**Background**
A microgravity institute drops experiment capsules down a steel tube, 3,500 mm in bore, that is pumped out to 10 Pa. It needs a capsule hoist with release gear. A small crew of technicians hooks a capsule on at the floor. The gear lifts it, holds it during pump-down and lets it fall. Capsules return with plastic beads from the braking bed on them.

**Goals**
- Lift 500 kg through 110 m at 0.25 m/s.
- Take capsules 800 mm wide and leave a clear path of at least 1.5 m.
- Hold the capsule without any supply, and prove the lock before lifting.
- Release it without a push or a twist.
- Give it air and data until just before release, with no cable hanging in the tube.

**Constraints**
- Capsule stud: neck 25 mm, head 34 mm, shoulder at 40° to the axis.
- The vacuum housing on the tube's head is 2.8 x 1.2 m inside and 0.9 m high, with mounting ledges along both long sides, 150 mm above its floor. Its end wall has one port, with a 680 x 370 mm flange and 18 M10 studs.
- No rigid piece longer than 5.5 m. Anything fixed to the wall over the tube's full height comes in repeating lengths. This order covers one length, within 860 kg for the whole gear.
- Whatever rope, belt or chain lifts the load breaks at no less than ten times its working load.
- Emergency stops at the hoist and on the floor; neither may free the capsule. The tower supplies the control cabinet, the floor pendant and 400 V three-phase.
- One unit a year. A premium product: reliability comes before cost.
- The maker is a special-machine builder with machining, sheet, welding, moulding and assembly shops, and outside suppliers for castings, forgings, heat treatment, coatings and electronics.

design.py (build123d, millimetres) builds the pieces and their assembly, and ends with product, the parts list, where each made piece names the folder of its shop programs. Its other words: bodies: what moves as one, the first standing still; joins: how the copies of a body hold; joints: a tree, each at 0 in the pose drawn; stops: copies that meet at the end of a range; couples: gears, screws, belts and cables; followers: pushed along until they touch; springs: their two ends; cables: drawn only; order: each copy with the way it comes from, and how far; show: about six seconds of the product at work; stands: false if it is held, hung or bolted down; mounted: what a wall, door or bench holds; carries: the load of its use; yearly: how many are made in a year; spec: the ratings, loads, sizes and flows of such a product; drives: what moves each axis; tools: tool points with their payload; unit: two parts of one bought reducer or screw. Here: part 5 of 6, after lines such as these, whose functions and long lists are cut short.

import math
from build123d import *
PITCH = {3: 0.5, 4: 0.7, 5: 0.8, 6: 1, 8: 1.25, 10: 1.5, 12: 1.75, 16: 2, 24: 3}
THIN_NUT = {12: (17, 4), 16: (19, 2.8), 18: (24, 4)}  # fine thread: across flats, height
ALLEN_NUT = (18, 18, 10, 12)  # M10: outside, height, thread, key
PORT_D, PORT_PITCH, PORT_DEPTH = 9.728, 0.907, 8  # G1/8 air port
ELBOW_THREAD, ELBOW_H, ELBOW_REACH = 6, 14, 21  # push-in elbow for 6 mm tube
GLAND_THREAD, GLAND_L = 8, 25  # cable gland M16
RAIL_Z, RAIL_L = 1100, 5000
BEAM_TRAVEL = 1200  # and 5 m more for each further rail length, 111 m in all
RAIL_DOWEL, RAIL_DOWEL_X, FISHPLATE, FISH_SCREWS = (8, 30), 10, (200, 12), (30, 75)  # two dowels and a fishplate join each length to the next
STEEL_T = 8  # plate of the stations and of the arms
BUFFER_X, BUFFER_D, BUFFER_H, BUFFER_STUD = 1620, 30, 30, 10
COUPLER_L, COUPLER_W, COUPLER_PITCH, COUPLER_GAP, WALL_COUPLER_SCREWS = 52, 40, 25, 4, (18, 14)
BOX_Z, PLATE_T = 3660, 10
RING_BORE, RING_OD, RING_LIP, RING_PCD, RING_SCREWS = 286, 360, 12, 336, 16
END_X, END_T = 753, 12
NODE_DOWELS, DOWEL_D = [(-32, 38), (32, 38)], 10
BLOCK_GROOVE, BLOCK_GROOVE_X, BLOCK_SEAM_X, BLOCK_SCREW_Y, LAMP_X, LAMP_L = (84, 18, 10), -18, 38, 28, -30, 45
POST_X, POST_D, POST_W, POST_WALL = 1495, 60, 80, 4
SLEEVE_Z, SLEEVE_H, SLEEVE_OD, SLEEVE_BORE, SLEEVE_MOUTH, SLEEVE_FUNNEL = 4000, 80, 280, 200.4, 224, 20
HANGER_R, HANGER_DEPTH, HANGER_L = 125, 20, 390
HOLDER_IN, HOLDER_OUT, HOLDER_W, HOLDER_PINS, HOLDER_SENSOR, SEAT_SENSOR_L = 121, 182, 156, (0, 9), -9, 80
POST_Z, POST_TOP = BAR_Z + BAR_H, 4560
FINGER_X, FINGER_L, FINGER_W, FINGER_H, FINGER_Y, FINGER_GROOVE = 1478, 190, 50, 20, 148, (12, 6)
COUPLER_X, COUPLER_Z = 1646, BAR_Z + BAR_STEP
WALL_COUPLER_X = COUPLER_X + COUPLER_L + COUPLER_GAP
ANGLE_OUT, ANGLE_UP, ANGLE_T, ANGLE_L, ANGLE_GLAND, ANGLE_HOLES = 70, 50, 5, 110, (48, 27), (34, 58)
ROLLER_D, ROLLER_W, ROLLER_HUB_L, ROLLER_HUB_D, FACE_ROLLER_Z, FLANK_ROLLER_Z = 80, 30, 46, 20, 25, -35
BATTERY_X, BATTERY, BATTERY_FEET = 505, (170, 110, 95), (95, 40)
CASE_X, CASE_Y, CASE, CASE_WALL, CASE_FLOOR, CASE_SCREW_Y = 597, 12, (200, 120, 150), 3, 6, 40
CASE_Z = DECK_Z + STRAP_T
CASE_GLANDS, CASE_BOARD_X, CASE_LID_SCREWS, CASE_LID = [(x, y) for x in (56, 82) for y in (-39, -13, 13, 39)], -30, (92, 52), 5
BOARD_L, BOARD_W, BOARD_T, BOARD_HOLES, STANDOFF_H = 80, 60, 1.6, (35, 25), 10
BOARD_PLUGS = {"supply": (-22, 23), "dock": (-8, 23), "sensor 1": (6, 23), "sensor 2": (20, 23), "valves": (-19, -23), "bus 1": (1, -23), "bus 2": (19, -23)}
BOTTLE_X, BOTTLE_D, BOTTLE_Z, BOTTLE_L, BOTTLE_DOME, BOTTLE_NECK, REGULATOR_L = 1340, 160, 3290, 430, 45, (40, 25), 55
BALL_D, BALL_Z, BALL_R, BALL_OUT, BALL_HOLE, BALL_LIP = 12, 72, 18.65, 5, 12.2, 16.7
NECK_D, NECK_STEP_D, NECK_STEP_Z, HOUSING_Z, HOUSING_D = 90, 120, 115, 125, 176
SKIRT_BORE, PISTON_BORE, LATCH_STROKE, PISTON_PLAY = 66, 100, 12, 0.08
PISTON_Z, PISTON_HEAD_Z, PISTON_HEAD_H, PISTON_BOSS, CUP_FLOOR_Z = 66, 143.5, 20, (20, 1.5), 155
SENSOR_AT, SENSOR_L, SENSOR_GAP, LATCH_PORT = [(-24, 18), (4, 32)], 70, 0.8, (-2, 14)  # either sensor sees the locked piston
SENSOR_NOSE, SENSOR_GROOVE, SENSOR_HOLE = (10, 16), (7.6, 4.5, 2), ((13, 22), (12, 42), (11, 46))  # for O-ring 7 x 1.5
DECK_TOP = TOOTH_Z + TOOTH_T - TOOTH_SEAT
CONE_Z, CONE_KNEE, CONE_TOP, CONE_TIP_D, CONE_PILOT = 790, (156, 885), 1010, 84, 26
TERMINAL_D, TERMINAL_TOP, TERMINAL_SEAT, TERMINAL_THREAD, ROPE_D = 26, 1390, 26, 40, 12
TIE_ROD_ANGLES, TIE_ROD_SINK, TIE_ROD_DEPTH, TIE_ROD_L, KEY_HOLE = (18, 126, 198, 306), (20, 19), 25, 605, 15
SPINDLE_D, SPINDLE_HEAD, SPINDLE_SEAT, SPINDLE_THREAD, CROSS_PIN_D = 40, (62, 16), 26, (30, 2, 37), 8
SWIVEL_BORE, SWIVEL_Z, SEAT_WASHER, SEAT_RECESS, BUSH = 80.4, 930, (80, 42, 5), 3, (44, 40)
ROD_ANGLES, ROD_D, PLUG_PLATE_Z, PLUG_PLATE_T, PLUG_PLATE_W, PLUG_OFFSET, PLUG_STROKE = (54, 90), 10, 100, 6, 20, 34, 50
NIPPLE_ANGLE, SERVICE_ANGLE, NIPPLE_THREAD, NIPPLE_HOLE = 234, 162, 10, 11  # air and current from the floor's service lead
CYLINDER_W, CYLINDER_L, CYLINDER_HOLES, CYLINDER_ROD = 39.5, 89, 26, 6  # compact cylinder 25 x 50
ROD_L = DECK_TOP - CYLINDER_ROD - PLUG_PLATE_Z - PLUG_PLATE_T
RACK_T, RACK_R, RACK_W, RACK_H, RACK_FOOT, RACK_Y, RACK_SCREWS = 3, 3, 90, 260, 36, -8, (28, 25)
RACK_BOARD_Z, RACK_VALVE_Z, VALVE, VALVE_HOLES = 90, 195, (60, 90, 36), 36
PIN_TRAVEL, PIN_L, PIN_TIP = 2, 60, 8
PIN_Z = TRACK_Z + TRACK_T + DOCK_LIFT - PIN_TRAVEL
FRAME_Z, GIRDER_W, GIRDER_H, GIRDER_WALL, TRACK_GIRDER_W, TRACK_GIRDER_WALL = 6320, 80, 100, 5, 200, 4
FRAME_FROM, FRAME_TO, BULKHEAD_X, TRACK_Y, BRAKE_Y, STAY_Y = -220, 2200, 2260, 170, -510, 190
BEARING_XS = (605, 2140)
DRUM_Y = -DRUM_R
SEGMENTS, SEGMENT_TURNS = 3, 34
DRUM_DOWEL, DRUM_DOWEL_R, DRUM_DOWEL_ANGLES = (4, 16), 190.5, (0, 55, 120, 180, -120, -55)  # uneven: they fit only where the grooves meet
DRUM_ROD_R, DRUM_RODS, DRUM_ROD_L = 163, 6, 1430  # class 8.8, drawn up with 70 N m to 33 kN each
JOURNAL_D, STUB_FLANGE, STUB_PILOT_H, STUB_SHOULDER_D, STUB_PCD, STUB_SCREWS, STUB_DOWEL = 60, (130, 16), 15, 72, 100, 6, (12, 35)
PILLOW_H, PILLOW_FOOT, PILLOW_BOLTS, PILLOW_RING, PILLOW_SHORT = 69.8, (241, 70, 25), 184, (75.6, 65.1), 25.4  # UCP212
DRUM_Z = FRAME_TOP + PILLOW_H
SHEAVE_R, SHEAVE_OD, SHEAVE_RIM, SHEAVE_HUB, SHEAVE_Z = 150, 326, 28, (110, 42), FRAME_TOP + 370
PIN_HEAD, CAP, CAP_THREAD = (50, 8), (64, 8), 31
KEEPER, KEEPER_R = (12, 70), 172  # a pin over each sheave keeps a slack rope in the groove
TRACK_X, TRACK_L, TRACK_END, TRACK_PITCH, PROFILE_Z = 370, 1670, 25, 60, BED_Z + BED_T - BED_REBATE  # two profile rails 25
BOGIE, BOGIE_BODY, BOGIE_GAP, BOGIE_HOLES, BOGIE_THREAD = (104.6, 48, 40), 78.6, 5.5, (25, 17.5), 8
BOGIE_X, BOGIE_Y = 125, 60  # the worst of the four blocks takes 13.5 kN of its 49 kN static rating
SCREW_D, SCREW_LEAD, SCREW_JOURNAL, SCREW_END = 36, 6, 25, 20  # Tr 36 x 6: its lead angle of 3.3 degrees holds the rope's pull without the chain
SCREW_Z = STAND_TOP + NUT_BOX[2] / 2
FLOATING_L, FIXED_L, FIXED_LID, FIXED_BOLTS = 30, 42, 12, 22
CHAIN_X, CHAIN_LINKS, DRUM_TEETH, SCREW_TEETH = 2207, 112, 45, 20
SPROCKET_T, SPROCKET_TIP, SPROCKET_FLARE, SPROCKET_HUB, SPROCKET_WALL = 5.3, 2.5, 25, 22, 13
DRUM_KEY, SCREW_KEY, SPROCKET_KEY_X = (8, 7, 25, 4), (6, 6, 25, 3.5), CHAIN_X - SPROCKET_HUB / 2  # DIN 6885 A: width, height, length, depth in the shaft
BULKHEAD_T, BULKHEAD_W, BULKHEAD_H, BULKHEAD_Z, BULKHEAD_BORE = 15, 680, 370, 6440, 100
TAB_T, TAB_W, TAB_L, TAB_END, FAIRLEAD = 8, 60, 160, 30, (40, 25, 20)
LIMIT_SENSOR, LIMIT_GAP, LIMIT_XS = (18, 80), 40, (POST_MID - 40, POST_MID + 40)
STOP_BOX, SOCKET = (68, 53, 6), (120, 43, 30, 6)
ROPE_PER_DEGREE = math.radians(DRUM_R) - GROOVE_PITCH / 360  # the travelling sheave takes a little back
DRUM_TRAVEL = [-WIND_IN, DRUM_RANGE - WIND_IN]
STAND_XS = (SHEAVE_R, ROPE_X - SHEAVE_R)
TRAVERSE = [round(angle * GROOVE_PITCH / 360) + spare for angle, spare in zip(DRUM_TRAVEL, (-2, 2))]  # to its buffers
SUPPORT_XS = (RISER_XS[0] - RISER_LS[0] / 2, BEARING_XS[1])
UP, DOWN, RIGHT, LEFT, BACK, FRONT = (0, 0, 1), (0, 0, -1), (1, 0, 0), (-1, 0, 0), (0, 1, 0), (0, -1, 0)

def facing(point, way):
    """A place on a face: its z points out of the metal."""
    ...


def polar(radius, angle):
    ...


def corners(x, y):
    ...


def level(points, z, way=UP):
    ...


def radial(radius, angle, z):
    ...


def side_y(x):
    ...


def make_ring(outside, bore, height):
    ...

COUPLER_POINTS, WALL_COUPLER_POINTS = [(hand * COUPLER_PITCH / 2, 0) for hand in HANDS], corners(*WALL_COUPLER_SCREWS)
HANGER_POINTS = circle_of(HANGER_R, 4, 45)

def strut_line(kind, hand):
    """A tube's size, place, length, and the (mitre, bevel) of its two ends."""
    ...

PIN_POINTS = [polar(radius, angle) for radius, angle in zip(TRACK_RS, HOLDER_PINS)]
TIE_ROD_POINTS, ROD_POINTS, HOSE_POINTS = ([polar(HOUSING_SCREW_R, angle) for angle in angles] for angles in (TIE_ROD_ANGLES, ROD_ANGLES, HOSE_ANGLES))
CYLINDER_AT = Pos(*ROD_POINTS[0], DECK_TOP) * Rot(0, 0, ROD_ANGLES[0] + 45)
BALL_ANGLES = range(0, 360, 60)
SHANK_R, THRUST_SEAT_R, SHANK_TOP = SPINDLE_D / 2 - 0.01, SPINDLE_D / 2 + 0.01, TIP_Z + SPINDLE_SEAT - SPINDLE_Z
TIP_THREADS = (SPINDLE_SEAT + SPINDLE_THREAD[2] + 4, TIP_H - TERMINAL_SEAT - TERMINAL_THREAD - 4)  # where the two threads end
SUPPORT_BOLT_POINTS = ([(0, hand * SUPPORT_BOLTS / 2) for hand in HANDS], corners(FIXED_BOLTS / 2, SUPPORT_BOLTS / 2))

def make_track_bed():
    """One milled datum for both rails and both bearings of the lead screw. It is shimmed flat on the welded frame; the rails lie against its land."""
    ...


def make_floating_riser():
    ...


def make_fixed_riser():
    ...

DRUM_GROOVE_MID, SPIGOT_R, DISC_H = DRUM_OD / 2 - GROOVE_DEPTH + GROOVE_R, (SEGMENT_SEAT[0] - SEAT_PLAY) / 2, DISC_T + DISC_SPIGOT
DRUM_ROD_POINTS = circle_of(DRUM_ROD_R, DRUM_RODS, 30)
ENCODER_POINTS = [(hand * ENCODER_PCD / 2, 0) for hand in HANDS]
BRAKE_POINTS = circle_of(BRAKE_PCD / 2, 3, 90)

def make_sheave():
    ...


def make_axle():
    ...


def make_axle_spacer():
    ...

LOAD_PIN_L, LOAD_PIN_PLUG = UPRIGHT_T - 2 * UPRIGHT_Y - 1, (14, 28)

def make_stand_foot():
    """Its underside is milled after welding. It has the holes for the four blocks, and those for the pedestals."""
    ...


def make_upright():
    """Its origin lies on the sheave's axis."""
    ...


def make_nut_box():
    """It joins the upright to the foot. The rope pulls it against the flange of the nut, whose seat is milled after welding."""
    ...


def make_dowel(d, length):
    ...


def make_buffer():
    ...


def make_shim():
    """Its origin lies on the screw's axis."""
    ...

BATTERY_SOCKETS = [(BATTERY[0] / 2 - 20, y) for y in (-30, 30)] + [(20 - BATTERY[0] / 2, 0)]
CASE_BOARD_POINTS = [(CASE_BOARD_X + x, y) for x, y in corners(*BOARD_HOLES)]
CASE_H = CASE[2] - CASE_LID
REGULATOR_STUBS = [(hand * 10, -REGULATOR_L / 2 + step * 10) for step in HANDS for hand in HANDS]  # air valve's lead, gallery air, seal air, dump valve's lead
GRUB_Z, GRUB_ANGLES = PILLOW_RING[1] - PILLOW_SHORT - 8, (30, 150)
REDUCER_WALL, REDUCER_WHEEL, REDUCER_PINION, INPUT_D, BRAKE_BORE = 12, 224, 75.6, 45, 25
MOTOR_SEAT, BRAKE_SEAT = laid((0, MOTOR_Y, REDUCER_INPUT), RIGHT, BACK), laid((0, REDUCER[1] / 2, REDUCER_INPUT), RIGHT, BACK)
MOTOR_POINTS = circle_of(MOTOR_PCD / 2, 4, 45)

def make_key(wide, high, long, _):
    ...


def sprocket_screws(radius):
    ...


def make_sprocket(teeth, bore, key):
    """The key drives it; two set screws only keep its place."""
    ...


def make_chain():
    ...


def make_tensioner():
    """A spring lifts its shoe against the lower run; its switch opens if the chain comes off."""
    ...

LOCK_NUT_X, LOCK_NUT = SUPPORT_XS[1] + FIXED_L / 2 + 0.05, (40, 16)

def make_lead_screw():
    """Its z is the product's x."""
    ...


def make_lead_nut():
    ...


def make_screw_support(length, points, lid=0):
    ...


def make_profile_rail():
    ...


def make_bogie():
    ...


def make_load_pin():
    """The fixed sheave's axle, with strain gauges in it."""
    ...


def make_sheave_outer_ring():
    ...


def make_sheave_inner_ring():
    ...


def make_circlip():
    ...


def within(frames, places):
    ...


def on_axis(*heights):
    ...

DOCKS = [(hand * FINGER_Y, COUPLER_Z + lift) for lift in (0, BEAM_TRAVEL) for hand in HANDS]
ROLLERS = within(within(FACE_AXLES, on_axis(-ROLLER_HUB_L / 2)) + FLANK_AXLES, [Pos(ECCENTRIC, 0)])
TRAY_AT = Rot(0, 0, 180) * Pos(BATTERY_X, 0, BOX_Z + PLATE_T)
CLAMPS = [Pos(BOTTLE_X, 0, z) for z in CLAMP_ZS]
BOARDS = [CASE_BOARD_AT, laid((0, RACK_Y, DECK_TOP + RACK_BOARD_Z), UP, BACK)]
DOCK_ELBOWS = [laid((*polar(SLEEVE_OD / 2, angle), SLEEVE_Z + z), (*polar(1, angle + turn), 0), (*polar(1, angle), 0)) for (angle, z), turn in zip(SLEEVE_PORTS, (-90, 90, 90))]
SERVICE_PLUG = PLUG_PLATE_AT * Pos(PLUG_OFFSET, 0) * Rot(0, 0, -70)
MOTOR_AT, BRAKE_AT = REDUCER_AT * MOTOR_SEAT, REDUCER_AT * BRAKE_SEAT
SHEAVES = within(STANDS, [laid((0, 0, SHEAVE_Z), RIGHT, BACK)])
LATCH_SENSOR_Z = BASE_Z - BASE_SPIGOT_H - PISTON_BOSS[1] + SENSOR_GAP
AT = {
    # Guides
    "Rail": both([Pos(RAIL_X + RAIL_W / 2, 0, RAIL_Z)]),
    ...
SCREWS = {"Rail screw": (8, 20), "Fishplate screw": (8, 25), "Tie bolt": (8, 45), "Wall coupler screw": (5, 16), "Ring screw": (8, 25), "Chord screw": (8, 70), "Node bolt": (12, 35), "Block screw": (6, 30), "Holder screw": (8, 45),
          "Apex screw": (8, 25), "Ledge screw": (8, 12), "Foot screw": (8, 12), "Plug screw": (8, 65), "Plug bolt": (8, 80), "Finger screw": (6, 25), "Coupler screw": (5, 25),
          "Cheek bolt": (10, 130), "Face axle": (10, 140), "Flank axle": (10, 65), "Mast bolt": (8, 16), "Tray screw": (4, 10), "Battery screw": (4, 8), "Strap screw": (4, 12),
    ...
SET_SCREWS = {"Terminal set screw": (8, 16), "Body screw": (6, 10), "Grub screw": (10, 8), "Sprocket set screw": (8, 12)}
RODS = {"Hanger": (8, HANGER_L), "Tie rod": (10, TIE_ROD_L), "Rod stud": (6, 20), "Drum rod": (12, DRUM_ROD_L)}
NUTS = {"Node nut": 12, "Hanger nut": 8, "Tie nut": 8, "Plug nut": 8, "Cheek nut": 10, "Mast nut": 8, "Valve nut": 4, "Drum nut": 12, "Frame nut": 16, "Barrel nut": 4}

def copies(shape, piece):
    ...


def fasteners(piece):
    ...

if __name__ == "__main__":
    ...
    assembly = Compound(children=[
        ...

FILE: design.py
        *copies(make_sprocket(SCREW_TEETH, SCREW_END, SCREW_KEY), "Screw sprocket"),  # Screw sprocket
        *copies(make_key(*DRUM_KEY), "Drum key"),  # Drum key
        *copies(make_key(*SCREW_KEY), "Screw key"),  # Screw key
        *fasteners("Sprocket set screw"),  # Sprocket set screw
        *copies(make_chain(), "Chain"),  # Chain
        *copies(make_tensioner(), "Tensioner"),  # Tensioner
        *fasteners("Tensioner screw"),  # Tensioner screw
        *copies(make_shim(), "Bed shim"),  # Bed shim
        *copies(make_track_bed(), "Track bed"),  # Track bed
        *fasteners("Bed screw"),  # Bed screw
        *copies(make_lead_screw(), "Lead screw"),  # Lead screw
        *copies(make_lead_nut(), "Lead nut"),  # Lead nut
        *fasteners("Lead nut screw"),  # Lead nut screw
        *copies(make_floating_riser(), "Floating riser"),  # Floating riser
        *copies(make_fixed_riser(), "Fixed riser"),  # Fixed riser
        *copies(make_buffer(), "Traverse buffer"),  # Traverse buffer
        *copies(make_screw_support(FLOATING_L, SUPPORT_BOLT_POINTS[0]), "Floating support"),  # Floating support
        *copies(make_screw_support(FIXED_L, SUPPORT_BOLT_POINTS[1], FIXED_LID), "Fixed support"),  # Fixed support
        *fasteners("Support screw"),  # Support screw
        *copies(make_ring(LOCK_NUT[0], SCREW_JOURNAL, LOCK_NUT[1]), "Lock nut"),  # Lock nut
        *copies(make_profile_rail(), "Profile rail"),  # Profile rail
        *fasteners("Track screw"),  # Track screw
        *copies(make_bogie(), "Bogie"),  # Bogie
        *copies(make_stand_foot(), "Stand foot"),  # Stand foot
        *fasteners("Pedestal screw"),  # Pedestal screw
        *fasteners("Stand screw"),  # Stand screw
        *copies(make_nut_box(), "Nut box"),  # Nut box
        *copies(make_upright(), "Upright"),  # Upright
        *copies(make_dowel(*KEEPER), "Keeper pin"),  # Keeper pin
        *copies(make_sheave(), "Sheave"),  # Sheave
        *copies(make_sheave_outer_ring(), "Sheave outer ring"),  # Sheave outer ring
        *copies(make_sheave_inner_ring(), "Sheave inner ring"),  # Sheave inner ring
        *copies(make_circlip(), "Circlip"),  # Circlip
        *copies(make_load_pin(), "Load pin"),  # Load pin
        *copies(make_axle(), "Axle"),  # Axle
        *copies(make_axle_spacer(), "Axle spacer"),  # Axle spacer
    ])


# ---- Pieces
ALUMINIUM, STEEL, STRUCTURAL, C45, ALLOY, STAINLESS = "aluminium 6061-T6", "mild steel S235", "structural steel S355", "steel C45", "alloy steel 42CrMo4", "stainless steel 304"
CASE_HARDENING = "case-hardening steel 16MnCr5"
DARK, GREY, YELLOW, BLUE_GREY = "#30241f paint", "#8a8f94 paint", "#c9a21a paint", "#7d8ba3 paint"


def made(material, finish, *pieces):
    return {piece: {"folder": piece.lower().replace(" ", "_"), "material": material, "finish": finish} for piece in pieces}


def unit(name, *parts):
    """parts: (piece, material, finish, grams, its threads ...)"""
    return {piece: {"bought": name, "material": material, "finish": finish, "grams": grams, **({"threads": threads} if threads else {})} for piece, material, finish, grams, *threads in parts}


def male(d, low, high, pitch=None):
    return {"male": True, "d": d, "pitch": pitch or PITCH[d], "from": [0, 0, low], "to": [0, 0, high]}


def female(d, places, depth, pitch=None):
    return [{"male": False, "d": d, "pitch": pitch or PITCH[d], "from": list(place.position), "to": list((place * Pos(0, 0, -depth)).position)} for place in places]


def sprocket_threads(bore):
    return female(8, sprocket_screws(bore / 2 + SPROCKET_WALL), SPROCKET_WALL)


def thin_nuts(d, pitch, grams, *pieces):
    return unit(f"thin lock nut M{d} x {pitch}, brass", *[(piece, "brass", "nickel", grams, *female(d, on_axis(THIN_NUT[d][1]), THIN_NUT[d][1], pitch)) for piece in pieces])


ELBOW = ("brass", "nickel", 13, male(PORT_D, 0, -ELBOW_THREAD, PORT_PITCH))
COUPLER = ("pbt", "dark grey plastic", 160)
PIECES = {
    **made(STRUCTURAL, DARK, "Rail", "Fishplate"),
    **made(STEEL, "zinc steel", "Rail bracket", "Frame sleeve", "End cap", "Axle spacer", "Seal housing"),
    **made(STEEL, YELLOW, "Station back", "Station shelf", "Station gusset"),
    **made(ALUMINIUM, "aluminium", "Coupler seat", "Lower plate", "Upper plate", "Chord", "End plate", "Lamp block", "Apex plate", "Top tie", "Tie lug", "Post", "Post plug", "Gland angle", "Cross bar",
           "Finger", "Guide cheek", "Roller spacer", "Battery tray", "Case strap", "Bottle clamp", "Bottle cradle", "Flange", "Shell", "Body", "Cone", "Plug plate", "Track bed", "Floating riser", "Fixed riser"),
    **made("stainless spring steel 301", "stainless steel", "Drum tether", "Motor tether"),
    **made(ALUMINIUM, "black anodised aluminium", "Dock ring", "Guide tube"),
    **made(ALUMINIUM, "grey anodised aluminium", "Seal ring", "Contact guard", "Drum segment", "Anchor segment"),
    **made(ALUMINIUM, BLUE_GREY, "Mast", "Flag"),
    **made("aluminium 5052-H32", "aluminium", "Rack"),
    **made(STEEL, DARK, "Node plate", "Rear arm", "Front arm", "Rear strut", "Front strut", "Rear diagonal", "Front diagonal", "Lower foot", "Upper foot", "Ledge", "Apex pad"),
    **made("acetal (POM)", "white plastic", "Contact holder", "Fairlead"),
    **made("PET", "black plastic", "Insulator"),
    **made("brass C260", "gold", "Inner track", "Outer track"),
    **made("FR4", "green", "Node board"),
    **made(CASE_HARDENING, "nickel", "Nose"),
    **made(CASE_HARDENING, "blackened steel", "Piston"),
    **made(ALLOY, "blackened steel", "Spindle", "Tip sleeve", "Idle stub", "Drive stub", "Axle"),
    **made(C45, "blackened steel", "Latch housing", "Base disc", "Sheave"),
    **made(STRUCTURAL, "blackened steel", "Toothed ring", "Spring seat", "Joint ring", "Drum cheek", "Brake disc", "Rope clamp"),
    **made(STAINLESS, "polished stainless steel", "Waist", "Plug rod"),
    **made("spring steel", "zinc steel", "Latch spring"),
    **made(STEEL, GREY, "Track girder", "Brake girder", "Cross member", "Frame foot", "Stay", "Girder flange", "Guard tab", "Rope guard", "Track seat", "Pedestal", "Bulkhead", "Torque pin",
           "Fairlead tab", "Sensor tab", "Stand foot", "Nut box", "Upright"),
    **made("rubber FKM", "black rubber", "Gasket", "Bottle cushion"),
    **{piece: {"bought": f"ISO4762 M{d}x{length}"} for piece, (d, length) in SCREWS.items()},
    **{piece: {"bought": f"ISO4026 M{d}x{length}"} for piece, (d, length) in SET_SCREWS.items()},
    **{piece: {"bought": f"ROD M{d}x{length}"} for piece, (d, length) in RODS.items()},
    **{piece: {"bought": f"ISO4032 M{d}"} for piece, d in NUTS.items()},
    "Ring screw": {"bought": "ISO4762 M8x25", "finish": "blackened steel"},
    "Axle nut": {"bought": "ISO7040 M10"},
    "Axle washer": {"bought": "ISO7089 M10"},
    "Frame washer": {"bought": "ISO7089 M16"},
    "Holder washer": {"bought": "ISO7089 M8"},
    **unit("heavy washer DIN 7349 M6", ("Seal washer", "steel", "zinc steel", 5)),
    **unit(f"threaded rod M12 x {DRUM_ROD_L}, class 8.8", ("Drum rod", "steel", "zinc steel", 1040, male(12, 0, -DRUM_ROD_L))),
    **unit("spacer sleeve 12 x 8.4 x 10, steel", ("Holder sleeve", "steel", "zinc steel", 5)),
    **unit("spacer sleeve 12 x 8.4 x 32, steel", ("Tie sleeve", "steel", "zinc steel", 14)),
    "Node dowel": {"bought": f"ISO2338 {DOWEL_D}x{END_T + STEEL_T}"},
    "Rail dowel": {"bought": "ISO2338 {}x{}".format(*RAIL_DOWEL)},
    "Stub dowel": {"bought": "ISO2338 {}x{}".format(*STUB_DOWEL)},
    "Drum dowel": {"bought": "ISO2338 {}x{}".format(*DRUM_DOWEL)},
    "Cross pin": {"bought": f"ISO2338 {CROSS_PIN_D}x70"},
    "Keeper pin": {"bought": "ISO2338 {}x{}".format(*KEEPER)},
    "Latch ball": {"bought": f"BALL {BALL_D}"},
    **unit("inflatable seal 12 x 12, inward, bore 202, fabric-reinforced FKM, 8 bar", ("Sleeve seal", "rubber FKM", "black rubber", 100)),
    **unit("rubber liner strip 20 x 3 for pipe clamps, EPDM", ("Bottle liner", "rubber EPDM", "black rubber", 38)),
    **unit("pack of slotted machinery shims 35 x 30, slot 9, stainless", *[(piece, "stainless steel", "stainless steel", 13) for piece in ("Rail shim", "Apex shim", "Bed shim")]),
    "Latch seal": {"bought": "ORING 93x4", "material": "rubber FKM"},
    "Sensor seal": {"bought": "ORING 7x1.5", "material": "rubber FKM"},
    **unit("round nut M10 with hexagon socket 12, steel, class 10", ("Tie rod nut", "steel", "zinc steel", 21, *female(10, on_axis(ALLEN_NUT[2]), ALLEN_NUT[2]))),
    **unit("push-in rubber grommet for an 18 mm hole, bore 14", ("Grommet", "rubber", "black rubber", 2)),
    **unit("brass cable gland M16", *[(piece, "brass", "nickel", 22, male(16, 0, -GLAND_THREAD, 1.5)) for piece in ("Carriage gland", "Case gland")]),
    **unit("rubber stop buffer 30 x 30, stud M8 x 10", *[(piece, "rubber", "black rubber", 40, male(8, 0, -BUFFER_STUD)) for piece in ("Buffer", "Traverse buffer")]),
    **unit("inductive coupler, sender, gap 0 to 6 mm, 24 V 40 W with data", ("Wall coupler", *COUPLER, *female(5, level(WALL_COUPLER_POINTS, 0, DOWN), 14))),
    **unit("inductive coupler, receiver, gap 0 to 6 mm, 24 V 1.5 A with data", ("Coupler", *COUPLER, *female(5, level(COUPLER_POINTS, 0, DOWN), 14))),
    **unit("machine spotlight in a threaded brass barrel M12 x 1, LED, 24 V 1 W", ("Lamp", "brass", "nickel", 22, male(12, 0, LAMP_L - 10, 1))),
    **unit("inductive sensor M12, all metals, range 4 mm, PNP, 24 V 10 mA", ("Seat sensor", "brass", "nickel", 32, male(12, 0, SEAT_SENSOR_L - 10, 1))),
    **unit("pressure-proof inductive sensor M12, nose 10, range 1.5 mm, PNP, 24 V 10 mA", ("Latch sensor", "stainless steel", "stainless steel", 40, male(12, SENSOR_NOSE[1], SENSOR_L - 6, 1))),
    **unit("laser distance sensor M18, range 30 to 500 mm, class 1, 24 V 30 mA", ("Limit sensor", "brass", "nickel", 60, male(18, 0, LIMIT_SENSOR[1] - 10, 1))),
    **thin_nuts(12, 1, 5, "Lamp nut", "Seat sensor nut", "Latch sensor nut", "Service plug nut"),
    **thin_nuts(16, 1.5, 3, "Gland nut"),
    **thin_nuts(18, 1, 8, "Limit sensor nut"),
    **unit("spring contact pin M4, 5 A, stroke 4", ("Contact barrel", "brass", "gold", 4, male(4, PIN_TIP, PIN_TIP + PIN_L)), ("Contact plunger", "brass", "gold", 1)),
    **unit("push-in elbow R1/8 with thread sealant, 6 mm tube, 10 bar", ("Dock elbow", *ELBOW), ("Head elbow", *ELBOW)),
    **unit("bulkhead coupling nipple M12 x 1, open, 6 mm tube, 10 bar", ("Air nipple", "brass", "nickel", 14, male(12, 0, -NIPPLE_THREAD, 1))),
    **unit("panel connector M12 x 1, 5 poles, 24 V 4 A", ("Service socket", "brass", "nickel", 14, male(12, 0, -NIPPLE_THREAD, 1))),
    **unit("polyurethane guide roller 80 x 30 on an eccentric bush, bore 10, ball-bearing, 150 kg", ("Roller", "polyurethane on aluminium", "#e8e4da plastic", 260), ("Roller hub", "steel", "steel", 90)),
    **unit("battery pack LiFePO4 24 V 8 Ah with charger, protection, thermistor and fuse 5 A, pressure-tight", ("Battery", "aluminium", "dark grey paint", 2600)),
    **unit("die-cast case 200 x 120 x 150, vented", ("Case", "aluminium", "#8d9294 paint", 1130, *female(3, level(CASE_BOARD_POINTS, CASE_FLOOR), CASE_FLOOR),
                                                   *female(16, level(CASE_GLANDS, CASE_FLOOR), CASE_FLOOR, 1.5), *female(4, level(corners(*CASE_LID_SCREWS), CASE_H), 14))),
    **unit("lid for die-cast case 200 x 120", ("Case lid", "aluminium", "#8d9294 paint", 320)),
    **unit("male-female hexagon standoff M3 x 10 + 6, brass", ("Standoff", "brass", "brass", 2, male(3, 0, -6), *female(3, on_axis(STANDOFF_H), 7))),

    **unit("carbon-wrapped air bottle 6 l, 200 bar, aluminium liner, neck M18 x 1.5", ("Air bottle", "aluminium", "#1f4fa8 paint", 4300, *female(18, level([(0, 0)], -BOTTLE_NECK[1], DOWN), BOTTLE_NECK[1], 1.5))),
    **unit("pressure regulator 200 to 7.5 and 6 bar with gauge, fill port, relief and sequence valves, and two 3/2 solenoid valves in series, 24 V 3 W", ("Regulator", "brass", "nickel", 950, male(18, 0, 20, 1.5))),
    **unit("valve block, 4 solenoid valves 24 V 2 W and a shuttle valve, 10 bar", ("Valve block", "aluminium", "dark grey plastic", 420)),
    **unit("short-stroke air cylinder, bore 25, stroke 50, rod tapped M6", ("Plug cylinder", "aluminium", "aluminium", 226),
           ("Cylinder rod", "stainless steel", "stainless steel", 49, *female(6, level([(0, 0)], -CYLINDER_ROD, DOWN), 12))),
    **unit("quick coupling with data contacts, M12 x 1", ("Service plug", "aluminium", "#3b6fc4 plastic", 30, male(12, 0, PLUG_PLATE_T + 4, 1))),
    **unit("axial ball bearing 40 x 68 x 19, 44 kN", ("Thrust shaft washer", "bearing steel 100Cr6", "bright steel", 150), ("Thrust housing washer", "bearing steel 100Cr6", "bright steel", 130)),
    **unit("disc spring DIN 2093 B 80 x 41 x 3", ("Disc spring", "spring steel", "blackened steel", 87)),
    **unit("wrapped bush 40 x 44 x 40, PTFE-lined", ("Swivel bush", "steel", "steel", 80)),
    **unit("swaged stud terminal M24 for 12 mm wire rope", ("Rope terminal", "stainless steel", "stainless steel", 620, male(24, 0, -TERMINAL_THREAD))),
    **unit("wire rope 12 mm, rotation-resistant, 130 m, 110 kN", ("Wound rope", "steel", "#4a4440 steel", 72000)),
    **unit("bonded seal M10", ("Bonded seal", "steel", "zinc steel", 2)),
    **unit("vulcanised ring of round cord 5, FKM, 1790 long", ("Rim seal", "rubber FKM", "black rubber", 65)),
    **unit("emergency stop station 68 x 68, 40 mm head, 2 NC, 24 V 3 A", ("Stop box", "abs", "yellow plastic", 125), ("Stop button", "pa6", "red plastic", 20)),
    **unit("heavy-duty connector, 6 x 16 A 400 V and 36 x 10 A, with earth", ("Base connector", "aluminium", "grey paint", 260)),
    **unit("vacuum feedthrough M24 x 1.5 with O-ring, 24 cores", ("Feedthrough", "stainless steel", "stainless steel", 150, male(24, 0, -BULKHEAD_T - 6, 1.5))),
    **unit("bare ring terminal 6 mm2, M6", ("Earth lug", "copper, tinned", "tin", 2)),
    **unit("shaft circlip DIN 471 25 x 1.2, groove 23.9 x 1.3", ("Fairlead clip", "spring steel", "blackened steel", 2)),
    **unit("plummer block with ball bearing insert, shaft 60, 52 kN", ("Pillow block", "cast iron", "green paint", 4025),
           ("Pillow ring", "bearing steel 100Cr6", "bright steel", 675, *female(10, [radial(PILLOW_RING[0] / 2, angle, GRUB_Z) for angle in GRUB_ANGLES], 7.8))),
    **unit("spring-applied caliper brake, braking force 12 kN, 24 V 2.5 A", ("Caliper", "cast iron", "red paint", 11000)),
    **unit("hollow-shaft multiturn encoder 58, bore 12, with clamp ring, 24 V 60 mA", ("Encoder", "aluminium", "black plastic", 240, *female(3, level(ENCODER_POINTS, 0, DOWN), 8)),
           ("Encoder hub", "stainless steel", "stainless steel", 50)),
    **unit("rotary shaft seal 60 x 80 x 8, pressure type, 5 bar, FKM", ("Lip seal", "rubber FKM", "black rubber", 39)),
    **unit("parallel key DIN6885 A 16 x 10 x 140, steel C45", ("Drive key", "steel C45", "steel", 172)),
    **unit("parallel key DIN6885 A 8 x 7 x 25, steel C45", ("Drum key", "steel C45", "steel", 10)),
    **unit("parallel key DIN6885 A 6 x 6 x 25, steel C45", ("Screw key", "steel C45", "steel", 7)),
    **unit("shaft-mounted helical-bevel reducer 120:1, 2700 N m, with rubber-bushed torque arm",
           ("Reducer", "cast iron", "#3d5a73 paint", 58000, *female(12, within([MOTOR_SEAT], level(MOTOR_POINTS, 0, DOWN)), 20), *female(6, within([BRAKE_SEAT], level(BRAKE_POINTS, 0)), REDUCER_WALL - 1)),
           ("Reducer output", "steel", "steel", 21000), ("Reducer input", "steel", "steel", 6000)),
    **unit("three-phase motor IEC 100L B5, 3 kW, 1430 rpm, 400 V 6.6 A", ("Motor", "aluminium", "#3d5a73 paint", 14000), ("Motor rotor", "steel", "steel", 7000)),
    **unit("spring-applied brake 32 N m, 24 V 1.7 A, bore 25, flange", ("Brake", "steel", "blackened steel", 4930), ("Brake rotor", "steel", "steel", 415)),
    **unit("sprocket 06B-1, 45 teeth, bore 60 with keyway", ("Drum sprocket", "steel", "blackened steel", 970, *sprocket_threads(JOURNAL_D))),
    **unit("sprocket 06B-1, 20 teeth, bore 20 with keyway", ("Screw sprocket", "steel", "blackened steel", 320, *sprocket_threads(SCREW_END))),
    **unit(f"roller chain 06B-1, simplex, {CHAIN_LINKS} pitches, with connecting link", ("Chain", "steel", "steel", 440)),  # 680 N of 8.9 kN; the tower's vacuum housing guards it
    **unit("sprung chain tensioner for 06B-1, with arc shoe and limit switch, 24 V", ("Tensioner", "pa6", "black plastic", 110)),
    **unit("trapezoidal lead screw Tr 36 x 6, left-hand, 1890 long, ends for BK25 and BF25 with keyway, with flanged bronze nut and vacuum grease",
           ("Lead screw", "steel", "bright steel", 12200, male(SCREW_JOURNAL, LOCK_NUT_X, LOCK_NUT_X + LOCK_NUT[1] + 4, 1.5)), ("Lead nut", "bronze", "bronze", 620)),
    **unit("floating screw support bearing BF25", ("Floating support", "steel", "blackened steel", 1450)),
    **unit("fixed screw support bearing BK25", ("Fixed support", "steel", "blackened steel", 2300)),
    **unit("bearing lock nut M25 x 1.5", ("Lock nut", "steel", "blackened steel", 95, *female(SCREW_JOURNAL, on_axis(LOCK_NUT[1]), LOCK_NUT[1], 1.5))),
    **unit("profile rail 25, 1670 long, with two long blocks, static rating 49 kN each", ("Profile rail", "steel", "bright steel", 5360),
           ("Bogie", "steel", "bright steel", 690, *female(6, level(corners(*BOGIE_HOLES), BOGIE[2]), BOGIE_THREAD))),
    **unit("load pin 40, 20 kN, two channels 4 to 20 mA, 24 V", ("Load pin", "stainless steel", "stainless steel", 850, *female(16, on_axis(LOAD_PIN_L), CAP_THREAD))),
    **unit("double-row ball bearing 3208, 40 x 80 x 30.2", ("Sheave outer ring", "bearing steel 100Cr6", "bright steel", 370), ("Sheave inner ring", "bearing steel 100Cr6", "bright steel", 270)),
    **unit("bore circlip DIN 472 80 x 2.5, groove 83.5 x 2.65", ("Circlip", "spring steel", "blackened steel", 22)),
}
SWIVEL_THREAD = {"d": SPINDLE_THREAD[0], "pitch": SPINDLE_THREAD[1]}
PIECES["Spindle"]["threads"] = [{"male": True, **SWIVEL_THREAD, "from": [0, 0, SHANK_TOP + 5], "to": [0, 0, SHANK_TOP + SPINDLE_THREAD[2]]}]
PIECES["Seal ring"]["threads"] = female(8, level(HANGER_POINTS, SLEEVE_H), HANGER_DEPTH + 2)
PIECES["Cone"]["threads"] = female(10, level(TIE_ROD_POINTS, -CONE_PILOT, DOWN), TIE_ROD_DEPTH + 2)
PIECES["Brake disc"]["threads"] = female(12, level(DRUM_ROD_POINTS, DISC_H), DISC_H)
PIECES["Plug rod"]["threads"] = female(6, [facing((0, 0, 0), DOWN), Pos(0, 0, ROD_L)], 12)
PIECES["Tip sleeve"]["threads"] = [{"male": False, **SWIVEL_THREAD, "from": [0, 0, SPINDLE_SEAT], "to": [0, 0, TIP_THREADS[0]]}]


def every(*pieces):
    return [f"{piece}-{k + 1}" for piece in pieces for k in range(len(AT[piece]))]


def share(k, *pieces, of=2):
    """The copies that belong to one side, or to one of several like groups."""
    return [copy for piece in pieces for copy in every(piece)[k * len(AT[piece]) // of:(k + 1) * len(AT[piece]) // of]]


def one(piece, k=0):
    return f"{piece}-{k + 1}"


def place_of(copy):
    piece, number = copy.rsplit("-", 1)
    return AT[piece][int(number) - 1]


def rounded(vector):
    return [round(value, 4) + 0.0 for value in vector]


def axis_of(place):
    return rounded(place.z_axis.direction)


def pieces_from(first, last):
    names = list(AT)
    return names[names.index(first):names.index(last) + 1]


# ---- Bodies and joints
ROLLER_NAMES, BALL_NAMES, PIN_NAMES = ([f"{kind} {k + 1}" for k in range(len(AT[piece]))] for kind, piece in (("roller", "Roller"), ("ball", "Latch ball"), ("contact", "Contact plunger")))
SHEAVE_NAMES = ("top sheave", "travelling sheave")
ROPE_END = every("Spindle", "Thrust shaft washer", "Tip sleeve", "Cross pin", "Rope terminal", "Terminal set screw")
PISTON = ["Piston-1", "Latch seal-1"]
PLUG = every("Cylinder rod", "Rod stud", "Plug rod", "Plug plate", "Plate screw", "Service plug", "Service plug nut")
BODIES = {
    "frame": every("Track girder"),
    "beam": [copy for copy in every(*pieces_from("Lower plate", "Regulator")) if copy not in every("Roller", "Contact plunger") + share(1, "Standoff", "Node board", "Board screw")],
    **{name: [copy] for name, copy in zip(ROLLER_NAMES + BALL_NAMES + PIN_NAMES, every("Roller", "Latch ball", "Contact plunger"))},
    "rope end": ROPE_END,
    "head": [copy for copy in every(*pieces_from("Nose", "Swivel bush")) if copy not in ROPE_END + PISTON + PLUG + every("Latch ball")] + share(1, "Standoff", "Node board", "Board screw"),
    "piston": PISTON,
    "plug": PLUG,
    "drum": every(*pieces_from("Drum segment", "Wound rope"), "Pillow ring", "Grub screw", "Drive key", "Reducer output", "Drum sprocket", "Drum key")
    + share(0, "Encoder hub", "Sprocket set screw") + ["End cap-3", "Cap screw-3"],
    "rotor": every("Motor rotor", "Reducer input", "Brake rotor") + share(1, "Encoder hub"),
    "screw": every("Lead screw", "Lock nut", "Screw sprocket", "Screw key") + share(1, "Sprocket set screw"),
    "traverse": every("Lead nut", "Lead nut screw", "Bogie", "Stand screw", "Axle") + share(1, "Stand foot", "Nut box", "Upright", "Keeper pin", "Sheave inner ring") + ["Axle spacer-2", "End cap-2", "Cap screw-2"],
    **{name: share(k, "Sheave", "Sheave outer ring", "Circlip") for k, name in enumerate(SHEAVE_NAMES)},
}


def joint(name, kind, on, moves, at, axis, **words):
    return {"name": name, "type": kind, "on": on, "moves": moves, "at": rounded(at), "axis": rounded(axis), **words}


JOINTS = [
    joint("drum", "hinge", "frame", "drum", (BEARING_XS[0], DRUM_Y, DRUM_Z), RIGHT, range=DRUM_TRAVEL),
    joint("motor", "hinge", "frame", "rotor", MOTOR_AT.position, BACK),
    joint("screw", "hinge", "frame", "screw", (SUPPORT_XS[1], TRACK_Y, SCREW_Z), RIGHT),
    joint("traverse", "slide", "frame", "traverse", (STAND_XS[1], TRACK_Y, PROFILE_Z + BOGIE[2] / 2), RIGHT, range=TRAVERSE),
    *[joint(name, "hinge", on, name, place.position, BACK) for name, on, place in zip(SHEAVE_NAMES, ("frame", "traverse"), SHEAVES)],
    joint("hoist", "cord", "frame", "rope end", (0, 0, FRAME_Z - TAB_T), DOWN, range=[angle * ROPE_PER_DEGREE for angle in DRUM_TRAVEL]),
    joint("swivel", "hinge", "rope end", "head", (0, 0, SWIVEL_Z), UP),  # it also gives 8 mm on its disc springs under the full load
    joint("latch", "slide", "head", "piston", (0, 0, PISTON_HEAD_Z), DOWN, range=[0, LATCH_STROKE]),
    *[joint(name, "slide", "head", name, place.position, (*polar(1, angle), 0), range=[0, BALL_OUT], after={"latch": LATCH_STROKE}, holds_by="load")
      for name, place, angle in zip(BALL_NAMES, AT["Latch ball"], BALL_ANGLES)],
    joint("plug", "slide", "head", "plug", CYLINDER_AT.position, DOWN, range=[0, PLUG_STROKE]),
    joint("beam", "slide", "frame", "beam", (0, 0, BOX_Z), UP, range=[0, BEAM_TRAVEL]),  # 111 m in the tower, on all its rail lengths
    *[joint(name, "hinge", "beam", name, (place * Pos(0, 0, ROLLER_HUB_L / 2)).position, axis_of(place)) for name, place in zip(ROLLER_NAMES, ROLLERS)],
    *[joint(name, "slide", "beam", name, (*point, PIN_Z + PIN_TIP), UP, range=[0, 2 * PIN_TRAVEL]) for name, point in zip(PIN_NAMES, PIN_POINTS)],
]


def stops(name, *ends):
    return [{"joint": name, "at": at, "between": [a, b]} for at, a, b in ends]


STOPS = [
    *stops("beam", (0, "Guide cheek-1", "Buffer-1"), (BEAM_TRAVEL, "Guide cheek-3", "Buffer-4")),
    *stops("traverse", *[(at, "Stand foot-2", buffer) for at, buffer in zip(TRAVERSE, every("Traverse buffer"))]),
    *stops("latch", (0, "Piston-1", "Base disc-1"), (LATCH_STROKE, "Piston-1", "Latch housing-1")),
    *stops("plug", *[(at, "Cylinder rod-1", "Plug cylinder-1") for at in (0, PLUG_STROKE)]),
    *[stop for name, ball in zip(BALL_NAMES, every("Latch ball")) for stop in stops(name, (0, ball, "Nose-1"), (BALL_OUT, ball, "Piston-1"))],
    *[stop for k, name in enumerate(PIN_NAMES) for stop in stops(name, *[(at, one("Contact plunger", k), one("Contact barrel", k)) for at in (0, 2 * PIN_TRAVEL)])],
]


# ---- Joins: MAG fillet welds on steel, TIG on aluminium
def joined(how, firsts, seconds):
    """Each of the first copies with its share of the second."""
    return [[copy, seconds[k * len(seconds) // len(firsts)], how] for k, copy in enumerate(firsts)]


def welded(*pairs):
    return [join for a, b in pairs for join in joined("weld", every(a), every(b))]


JOINS = [
    *welded(("Station shelf", "Station back"), ("Station gusset", "Station back"), ("Station gusset", "Station shelf"), ("Chord", "End plate"), ("Flag", "Mast"), ("Ledge", "Upper foot")),
    *welded(*[(f"{side} {kind}", end) for side in ("Rear", "Front") for kind, ends in (("arm", ("Node plate", "Lower foot")), ("strut", ("Node plate", "Upper foot")), ("diagonal", ("Node plate",))) for end in ends]),
    *joined("weld", every("Rear diagonal", "Front diagonal"), every("Apex pad")[::2] + every("Apex pad")[1::2]),
    *welded(*[(piece, "Track girder") for piece in ("Cross member", "Track seat", "Pedestal", "Fairlead tab", "Sensor tab")], ("Cross member", "Brake girder"), ("Guard tab", "Brake girder")),
    *joined("weld", every("Frame foot"), every("Track girder", "Brake girder")),
    *joined("weld", every("Stay"), every("Cross member")[-1:]),
    *welded(("Girder flange", "Stay"), ("Guard tab", "Rope guard"), ("Torque pin", "Bulkhead"), ("Nut box", "Stand foot"), ("Upright", "Nut box")),
    *joined("press", every("Drum dowel"), ["Drum segment-2", "Anchor segment-1", "Brake disc-1"]),
    *joined("press", every("Rim seal"), every("Bulkhead")),
    *joined("press", every("Node dowel"), every("End plate")),
    *joined("press", every("Rail dowel"), every("Rail")),
    ["Tie lug-1", "Top tie-4", "weld"],
    *joined("press", every("Keeper pin"), every("Upright")),
    *joined("press", every("Stub dowel"), every("Drive stub")),
    *joined("press", every("Swivel bush", "Cross pin", "Thrust shaft washer"), every("Cone", "Tip sleeve", "Spindle")),
    *joined("press", every("Lip seal", "Grommet"), every("Seal housing", "Latch housing")),
    *joined("glue", every("Sleeve seal"), every("Seal ring")),
    *joined("press", every("Sheave outer ring"), every("Sheave")),
    *joined("snap", every("Circlip"), every("Sheave")),
    *joined("snap", every("Fairlead clip"), every("Fairlead")),
    *joined("glue", every("Inner track", "Outer track", "Toothed ring"), every("Insulator")),  # epoxy
    *joined("glue", every("Bottle liner", "Bottle cushion"), every("Bottle clamp", "Bottle cradle")),
    *joined("clamp", every("Bottle liner"), every("Air bottle")),
    *joined("clamp", every("Encoder hub"), every("Idle stub", "Reducer input")),
    ["Wound rope-1", "Drum segment-2", "linked"],  # it lies in the groove of all three
]


# ---- Order of assembly
def put(copies, way, travel=200):
    return {"put": [copies] if isinstance(copies, str) else list(copies), "from": rounded(way), "travel": travel}


def singly(copies, way, travel=200):
    return [put(copy, way, travel) for copy in copies]


def driven(*sets, travel=None):
    """Each copy goes in along its own axis."""
    steps = []
    for copies in sets:
        piece = copies[0].rsplit("-", 1)[0]
        far = travel or {**SCREWS, **SET_SCREWS}.get(piece, (0, 20))[1] + 10
        ways = [axis_of(place_of(copy)) for copy in copies]
        steps += [put([copy for copy, its in zip(copies, ways) if its == way], way, far) for k, way in enumerate(ways) if way not in ways[:k]]
    return steps


def fastened(*pieces, k=None, of=2):
    return driven(*[every(piece) if k is None else share(k, piece, of=of) for piece in pieces])


def group(name, first, *steps):
    return {"group": name, "steps": [{"put": [first] if isinstance(first, str) else first}, *steps]}


SIDES = [(0, "right", RIGHT, BACK), (1, "left", LEFT, FRONT)]


def against(way):
    return tuple(-value for value in way)


def guide_steps(k, side, out, rear):
    yield group(f"{side} rail", one("Rail", k), put(share(k, "Rail shim"), out), put(share(k, "Rail bracket"), out), *fastened("Rail screw", "Rail dowel", "Fishplate", "Fishplate screw", k=k))
    yield put(f"@{side} rail", out)
    for n, top in ((2 * k, UP), (2 * k + 1, DOWN)):
        yield group(f"station {n + 1}", one("Station back", n), put(one("Station shelf", n), against(out)), put(share(n, "Station gusset", of=4), against(top)), put(share(n, "Buffer", of=4), top))
    yield put(f"@station {2 * k + 1}", out)


def arm_steps(k, side, out, rear):
    yield group(f"{side} box half", one("End plate", k), put(share(k, "Chord"), against(out)))
    yield group(f"{side} arm", one("Node plate", k), put(share(k, "Rear arm", "Front arm", "Rear strut", "Front strut"), out), put(share(k, "Rear diagonal", "Front diagonal"), against(out)),
                put(share(k, "Lower foot", "Upper foot"), out), put(share(k, "Ledge", "Apex pad"), UP))
    yield group(f"{side} carriage", one("Cross bar", k), put(one("Post plug", k), UP), *fastened("Plug screw", k=k), put(one("Post", k), UP), put(one("Gland angle", k), against(out)),
                *fastened("Plug bolt", "Plug nut", "Carriage gland", "Gland nut", k=k), put(share(k, "Finger"), DOWN), *fastened("Finger screw", k=k), put(share(k, "Coupler"), UP), *fastened("Coupler screw", k=k),
                put(share(k, "Guide cheek")[::2], rear), put(share(k, "Guide cheek")[1::2], against(rear)), *fastened("Cheek bolt", "Cheek nut", k=k))


def roller_steps(k, side, out, rear):
    face, flank = share(k, "Roller", "Roller hub", of=6), [copy for piece in ("Roller", "Roller hub") for copy in every(piece)[4 + 4 * k:8 + 4 * k]]
    return [put(face, out), put(share(k, "Roller spacer"), out), *fastened("Axle washer", "Face axle", "Axle nut", k=k), put(flank, out), *fastened("Flank axle", k=k)]


def board_steps(k):
    return [*fastened("Standoff", k=k), *driven(share(k, "Node board")), *fastened("Board screw", k=k)]


BEAM_STEPS = [
    *[step for side in SIDES for step in arm_steps(*side)],
    group("mast", "Mast-1", put("Flag-1", UP)),
    group("sleeve", "Seal ring-1", {"put": every("Sleeve seal"), "in_place": "opened"}, put(every("Hanger"), UP), put("Guide tube-1", UP), put("Apex plate-1", UP), *fastened("Hanger nut")),
    group("left rear tie", "Top tie-4", put("Tie lug-1", DOWN), put("Tie sleeve-1", UP, 50), *fastened("Tie bolt", "Tie nut")),
    group("contacts", "Contact holder-1", put(every("Contact barrel", "Contact plunger"), UP), put("Seat sensor-1", UP), *fastened("Barrel nut", "Seat sensor nut")),
    *[group(f"collar {k + 1}", one("Bottle clamp", k), put(one("Bottle liner", k), UP)) for k in range(len(CLAMPS))],
    group("bottle", "Air bottle-1", put("@collar 1", DOWN), put("@collar 2", UP), *fastened("Pinch screw"), put("Bottle cushion-1", DOWN), put("Bottle cradle-1", DOWN), put("Regulator-1", DOWN)),
    group("beam", "Dock ring-1", put("Lower plate-1", DOWN), *driven(every("Ring screw")[:RING_SCREWS]), *[put(f"@{side} box half", UP) for _, side, _, _ in SIDES], put("Upper plate-1", UP),
          *driven(every("Ring screw")[RING_SCREWS:]), *fastened("Chord screw"), put("Contact guard-1", UP), put("@contacts", UP), put(every("Holder sleeve"), UP, 30),
          put(every("Holder washer"), UP, 30), *fastened("Holder screw", "Node dowel"),
          *[put(f"@{side} arm", out, 1000) for _, side, out, _ in SIDES], *fastened("Node bolt", "Node nut"),
          put(every("Lamp block"), DOWN), *fastened("Block screw"), put(every("Lamp"), UP, 60), put(every("Lamp nut"), UP, 40),
          put("Battery tray-1", DOWN), *fastened("Tray screw"), put("Battery-1", UP), *fastened("Battery screw"),
          put(every("Case strap"), UP, 20), *fastened("Strap screw"), put("Case-1", UP), *fastened("Case screw"), put(every("Case gland"), DOWN, 80), *board_steps(0), put("Case lid-1", UP), *fastened("Lid screw"),
          put(every("Apex shim"), UP), put("@sleeve", UP, 500), *singly(every("Top tie")[:3], UP), put("@left rear tie", UP), *driven(every("Apex screw", "Ledge screw"), travel=100),
          *fastened("Dock elbow"),
          *[put(f"@{side} carriage", out) for _, side, out, _ in SIDES], *driven(every("Foot screw"), travel=100), put("@mast", UP),
          *driven(every("Mast bolt"), travel=100), *fastened("Mast nut"), put("@bottle", BACK, 300), *driven(every("Clamp screw"), travel=100), *[step for side in SIDES for step in roller_steps(*side)]),
]
HEAD_STEPS = [
    group("spindle", "Spindle-1", put(every("Thrust shaft washer", "Thrust housing washer"), UP, 250), *singly(["Spring seat-1", *every("Disc spring"), "Spring seat-2"], UP, 250)),
    group("swivel", "Cone-1", put("Swivel bush-1", UP), put("@spindle", DOWN, 320), put("Tip sleeve-1", UP), put("Cross pin-1", RIGHT), put(every("Tie rod"), DOWN)),
    group("piston", "Piston-1", put("Latch seal-1", UP)),
    group("latch", "Nose-1", *[put(ball, (*polar(1, angle), 0), 30) for ball, angle in zip(every("Latch ball"), BALL_ANGLES)], put("Latch housing-1", UP), *fastened("Nose screw"),
          put("Latch spring-1", UP), put("@piston", UP), *driven(["Head elbow-2"]), *fastened("Grommet", "Air nipple", "Service socket")),
    *[group(f"latch sensor {k + 1}", one("Latch sensor", k), put(one("Sensor seal", k), DOWN, 20)) for k in range(len(SENSOR_AT))],
    group("service plug", "Plug plate-1", put("Service plug-1", DOWN), *fastened("Service plug nut")),
    group("cylinder", every("Plug cylinder", "Cylinder rod"), put("Rod stud-1", DOWN), put("Plug rod-1", DOWN)),
    group("body", "Body-1", *driven(["Head elbow-3"])),
    group("head", "Base disc-1", put("Latch seal-2", DOWN), put("Toothed ring-1", UP), *fastened("Tooth screw"), put("Insulator-1", UP), put(every("Inner track", "Outer track"), UP),
          *[put(f"@latch sensor {k + 1}", UP) for k in range(len(SENSOR_AT))], *fastened("Latch sensor nut"),
          *driven(["Head elbow-1"]), put("Rack-1", UP), *fastened("Rack screw"), put("Valve block-1", FRONT), *fastened("Valve screw", "Valve nut"), *board_steps(1),
          put("@cylinder", UP), *fastened("Cylinder screw"), put("Shell-1", UP, 400), put("Waist-1", UP), put("@body", UP), put("@swivel", UP, 700), *fastened("Tie rod nut", "Body screw"),
          put("@latch", DOWN), *fastened("Housing screw"), put("Flange-1", DOWN, 250), *fastened("Flange screw"), put("Plug rod-2", DOWN, 250),
          put("@service plug", DOWN), *fastened("Plate screw"), put("Rope terminal-1", UP), *fastened("Terminal set screw")),
]


def stand_steps(k):
    yield group(f"sheave {k + 1}", one("Sheave", k), put(share(k, "Sheave outer ring", "Sheave inner ring"), FRONT), put(one("Circlip", k), FRONT))
    axle = [put("Axle-1", FRONT), put("End cap-2", BACK)] if k else [put("Axle spacer-3", FRONT), put("Load pin-1", BACK), put("End cap-1", FRONT)]
    yield group(f"stand {k + 1}", one("Stand foot", k), put(one("Nut box", k), UP), put(one("Upright", k), FRONT), put(one("Axle spacer", k), FRONT), put(f"@sheave {k + 1}", FRONT),
                *axle, *driven([one("Cap screw", k)]), put(one("Keeper pin", k), BACK))


COVERED = [copy for copy in every("Track screw") if abs(place_of(copy).position.X - STAND_XS[1]) < BOGIE_X + BOGIE[0]]
WINCH_STEPS = [
    group("idle end", "Drum cheek-1", put("Idle stub-1", LEFT), *fastened("Stub screw", k=0)),
    *[group(name, segment, put(share(k, "Drum dowel", of=SEGMENTS), LEFT, 30)) for k, (name, segment) in enumerate((("middle length", "Drum segment-2"), ("last length", "Anchor segment-1")))],
    group("drum", "Brake disc-1", put("Drive stub-1", RIGHT), *fastened("Stub screw", k=1), put(every("Stub dowel"), RIGHT, 60), put(share(2, "Drum dowel", of=SEGMENTS), LEFT, 30), put(every("Drum rod"), LEFT),
          *singly(["@last length", "Joint ring-2", "@middle length", "Joint ring-1", "Drum segment-1", "@idle end"], LEFT, DRUM_ROD_L), *fastened("Drum nut"),
          {"put": ["Wound rope-1"], "in_place": "wound"}, *fastened("Rope clamp", "Anchor screw"), put(share(0, "Pillow block", "Pillow ring"), LEFT),
          put(share(1, "Pillow block", "Pillow ring"), RIGHT, 500), *fastened("Grub screw", "Drum key"), put("Drum sprocket-1", RIGHT, 400), *fastened("Sprocket set screw", k=0)),
    *stand_steps(0), *stand_steps(1),
    group("level-wind", "@stand 2", put(every("Lead screw", "Lead nut"), LEFT, 1800), *fastened("Lead nut screw"), put("Floating support-1", LEFT), put("Fixed support-1", RIGHT), put("Lock nut-1", RIGHT),
          *fastened("Screw key"), put("Screw sprocket-1", RIGHT), *fastened("Sprocket set screw", k=1)),
    *[group(f"riser {k + 1}", one(riser), *fastened("Traverse buffer", k=k)) for k, riser in enumerate(("Floating riser", "Fixed riser"))],
    *[group(f"encoder {k + 1}", one(tether), *driven(share(k, "Encoder", "Encoder hub")), *fastened("Encoder screw", k=k)) for k, tether in enumerate(("Drum tether", "Motor tether"))],
    group("seals", "Seal housing-1", *singly(every("Lip seal"), RIGHT)),
    group("bulkhead", "Bulkhead-1", put("Torque pin-1", RIGHT), put("Rim seal-1", LEFT), put(every("Stop box", "Stop button", "Base connector", "Feedthrough", "Earth lug"), RIGHT),
          *fastened("Stop screw", "Connector screw", "Earth screw")),
    group("winch", "Track girder-1", put(every("Cross member"), FRONT), put("Brake girder-1", FRONT), put(every("Stay"), RIGHT), put(every("Girder flange"), RIGHT),
          put(every("Frame foot", "Track seat", "Pedestal", "Guard tab"), UP), put("Rope guard-1", BACK, 50),
          put(every("Fairlead tab", "Sensor tab"), DOWN), put(every("Fairlead", "Limit sensor"), UP), put("Fairlead clip-1", DOWN, 30), *fastened("Limit sensor nut"),
          put(every("Bed shim"), UP), put("Track bed-1", UP), *fastened("Bed screw"),
          put(every("Profile rail", "Bogie"), UP), *driven([copy for copy in every("Track screw") if copy not in COVERED]),
          {**put(COVERED, UP, 60), "aside": {bogie: [500, 0, 0] for bogie in every("Bogie")}}, *fastened("Tensioner", "Tensioner screw"),
          put("@drum", UP, 600), put("Caliper-1", UP, 400), put(every("Frame washer"), UP), *fastened("Frame bolt"), put(every("Frame sleeve"), DOWN),
          *fastened("Frame nut"), put("@encoder 1", LEFT), *fastened("Tether screw"), put("@stand 1", UP), *fastened("Pedestal screw"),
          put("@riser 1", UP), put("@riser 2", UP), put("@level-wind", UP, 500), *fastened("Stand screw", "Support screw"), {"put": ["Chain-1"], "in_place": "opened"},
          put("@bulkhead", RIGHT, 400), put(every("Bonded seal"), RIGHT), *fastened("Bulkhead screw"), put("Gasket-1", RIGHT, 400), put("@seals", RIGHT, 400), *fastened("Seal washer", "Seal screw"),
          put("Drive key-1", BACK, 50), put(every("Reducer", "Reducer output", "Reducer input"), RIGHT, 400), put(every("End cap")[2:], RIGHT), *driven(every("Cap screw")[2:]),
          put(every("Motor", "Motor rotor"), FRONT), *fastened("Motor screw"), put(every("Brake", "Brake rotor"), BACK), put("@encoder 2", BACK), *fastened("Brake screw")),
]
ORDER = [
    *[step for side in SIDES for step in guide_steps(*side)],
    *BEAM_STEPS, put("@beam", UP, RAIL_L),
    *[put(f"@station {2 * k + 2}", out) for k, _, out, _ in SIDES],
    *[step for k, seat in enumerate(every("Coupler seat")) for step in (group(f"wall coupler {k + 1}", seat, put(one("Wall coupler", k), UP), *fastened("Wall coupler screw", k=k, of=2 * len(DOCKS))),
                                                                      put(f"@wall coupler {k + 1}", SIDES[k // len(DOCKS)][2]))],
    *WINCH_STEPS, put("@winch", UP),
    *HEAD_STEPS, put("@head", FRONT, 500),
]


# ---- Cables and hoses
BLACK, GREY_CABLE, BLUE = "black rubber", "#4b4b47 rubber", "#4f86d8 plastic"


def cable(d, finish, body, *stations, end_on=None):
    """A station is (x, y, z), or (x, y, z, way) where its direction is given."""
    points = [Vector(*station[:3]) for station in stations]
    ways = [Vector(station[3]) if station[3:] else ((points[k + 1] - points[k]).normalized() + (points[k] - points[k - 1]).normalized()).normalized() for k, station in enumerate(stations)]
    bodies = [body] * (len(stations) - 1) + [end_on or body]
    return {"d": d, "finish": finish, "through": [[on, rounded(point), rounded(way)] for on, point, way in zip(bodies, points, ways)]}


def opposite(stations):
    """The same run on the left side."""
    return [(-x, -y, z, *[(-way[0], -way[1], way[2]) for way in ways]) for x, y, z, *ways in stations]


def spot(place, point, way):
    """A station that is given in a piece's own coordinates."""
    at = (place * Pos(*point)).position
    return (*at, tuple((place * Pos(Vector(point) + Vector(way))).position - at))


def board_plug(k, name):
    return spot(BOARDS[k], (*BOARD_PLUGS[name], STANDOFF_H + BOARD_T + 8), DOWN)


def into_case(gland, plug, aside=0):
    x, y, _ = AT["Case gland"][gland].position + Vector(0, aside)
    end = board_plug(0, plug)
    return [(x, y, CASE_Z - GLAND_L, UP), (x, y, CASE_Z + 30, UP), ((x + end[0]) / 2, (y + end[1]) / 2, CASE_Z + 70 + 7 * gland), (*end[:2], CASE_Z + 45, DOWN), end]


def from_dock(gland, plug, y, aside=0):
    return [(300, y, 3750), (350, y, 3715), (410, y, 3680), (625, AT["Case gland"][gland].position.Y + aside, 3675, RIGHT), *into_case(gland, plug, aside)]


def past_the_dock(hand):
    return [(x, hand * y, 3746) for x, y in ((-300, 100), (-150, 128), (0, 165), (150, 128))]


def under_arm(hand, x, z):
    return (x, hand * side_y(x), z, (ARM_RUN.X, hand * ARM_RUN.Y, ARM_RUN.Z))


def to_the_arm(hand, *loop):
    """From a coupler through its gland."""
    x, y = POST_X - ANGLE_GLAND[0], hand * ANGLE_GLAND[1]
    return [(COUPLER_X - COUPLER_PITCH / 2, hand * FINGER_Y, COUPLER_TOP, UP), *loop, (x, y, POST_Z - GLAND_L, UP), (x, y, POST_Z + 50, UP), (1400, hand * 32, 2875), under_arm(hand, 1330, 2961)]


def to_the_box(hand):
    return [under_arm(hand, 850, 3543), (795, hand * 85, 3597), (745, hand * 72, 3622)]


def up_the_arm(hand, *loop):
    return to_the_arm(hand, *loop) + to_the_box(hand)


def air_hose(hand, port, elbow, lower=0):
    """From the regulator along the arm and the diagonal to the docking sleeve."""
    run = [(1200, 22, 3235), (1120, 34, 3270), (860, 58, 3575), (812, 58, 3700), (805, 58, 3800), (770, 62, 3850), (715, 76, 3885), (400, 105, 4105), (300, 112, 4125), (215, 108, 4075)]
    mouth = elbow_mouth(DOCK_ELBOWS[elbow])
    return [REGULATOR_PORTS[port], *[(x + lower, hand * y, z - lower) for x, y, z in run], (160, hand * 85, mouth[2]), mouth]


def into_battery(k):
    x, y, z, way = spot(TRAY_AT, (*BATTERY_SOCKETS[k], BATTERY[2] + 12), DOWN)
    return [(-685, 1.5 * y, 3700), (-660, y, 3790), (-612, y, 3825), (x, y, z, way)]


def wall_lead(hand):
    """From a coupler of the lower station to the splitter on the one above it."""
    x, top = WALL_COUPLER_X + COUPLER_PITCH / 2, COUPLER_TOP + BEAM_TRAVEL
    return [(x, hand * FINGER_Y, COUPLER_TOP, UP), (1728, hand * 200, 3200), (1728, hand * 200, top, UP), (1724, hand * 176, top + 35), (x, hand * FINGER_Y, top, DOWN)]


COUPLER_TOP, SHEAVE_TOP, PIN_TOP = COUPLER_Z + COUPLER_W + 12, SHEAVE_Z + SHEAVE_R, PIN_Z + PIN_TIP + PIN_L
SENSOR_TOP, LAMP_TOP = LATCH_SENSOR_Z + SENSOR_L, AT["Lamp"][0].position.Z + LAMP_L
ARM_RUN = -strut_line("arm", 1)[1].x_axis.direction
SMALL_LOOP = [(1620, 200, 2748), (1570, 235, 2730), (1515, 215, 2700), (1455, 150, 2650), (1447, 62, 2630)]
LARGE_LOOP = [(1600, 195, 2748), (1530, 260, 2735), (1420, 290, 2700), (1335, 250, 2675), (1370, 190, 2650), (1440, 120, 2628), (1447, 62, 2630)]
UNDER_BAR = [(1608, -120, 2748), (1588, -95, 2700), (1575, -62, 2655), (1520, -35, 2642), (1475, -27, 2637)]
REGULATOR_PORTS = [spot(AT["Regulator"][0], (-BOTTLE_NECK[0], y, z), LEFT) for y, z in REGULATOR_STUBS]
VACUUM_SIDE = spot(AT["Feedthrough"][0], (0, 0, -BULKHEAD_T - 6), DOWN)
UNDER_FRAME = [VACUUM_SIDE, (2222, -350, 6448), (2216, -315, 6390), (2210, -250, 6318), (2200, -20, 6296)]
OVER_STAYS = [VACUUM_SIDE, (2230, -345, 6445), (2232, -200, 6430, BACK)]
BESIDE_GIRDER = [VACUUM_SIDE, (2208, -430, 6447), (2192, -540, 6437), (2120, -558, 6400, LEFT), (700, -556, 6400, LEFT)]
VALVE_Z, VALVE_Y = DECK_TOP + RACK_VALVE_Z - VALVE[1] / 2, RACK_Y - RACK_T - VALVE[2] / 2
PLUG_PORT = spot(SERVICE_PLUG, (24, 0, -13), LEFT)


def elbow_mouth(place, way=LEFT):
    return spot(place, (ELBOW_REACH, 0, ELBOW_H), way)


def base_connector(x, hand=1):
    return spot(AT["Base connector"][0], (x, hand * SOCKET[1] / 2, 18), (0, hand, 0))


def through_latch(k, dx=0, dy=0):
    return [(HOSE_POINTS[k][0] + dx, HOSE_POINTS[k][1] + dy, z, DOWN) for z in (DECK_TOP + 5, HOUSING_Z - 5)]
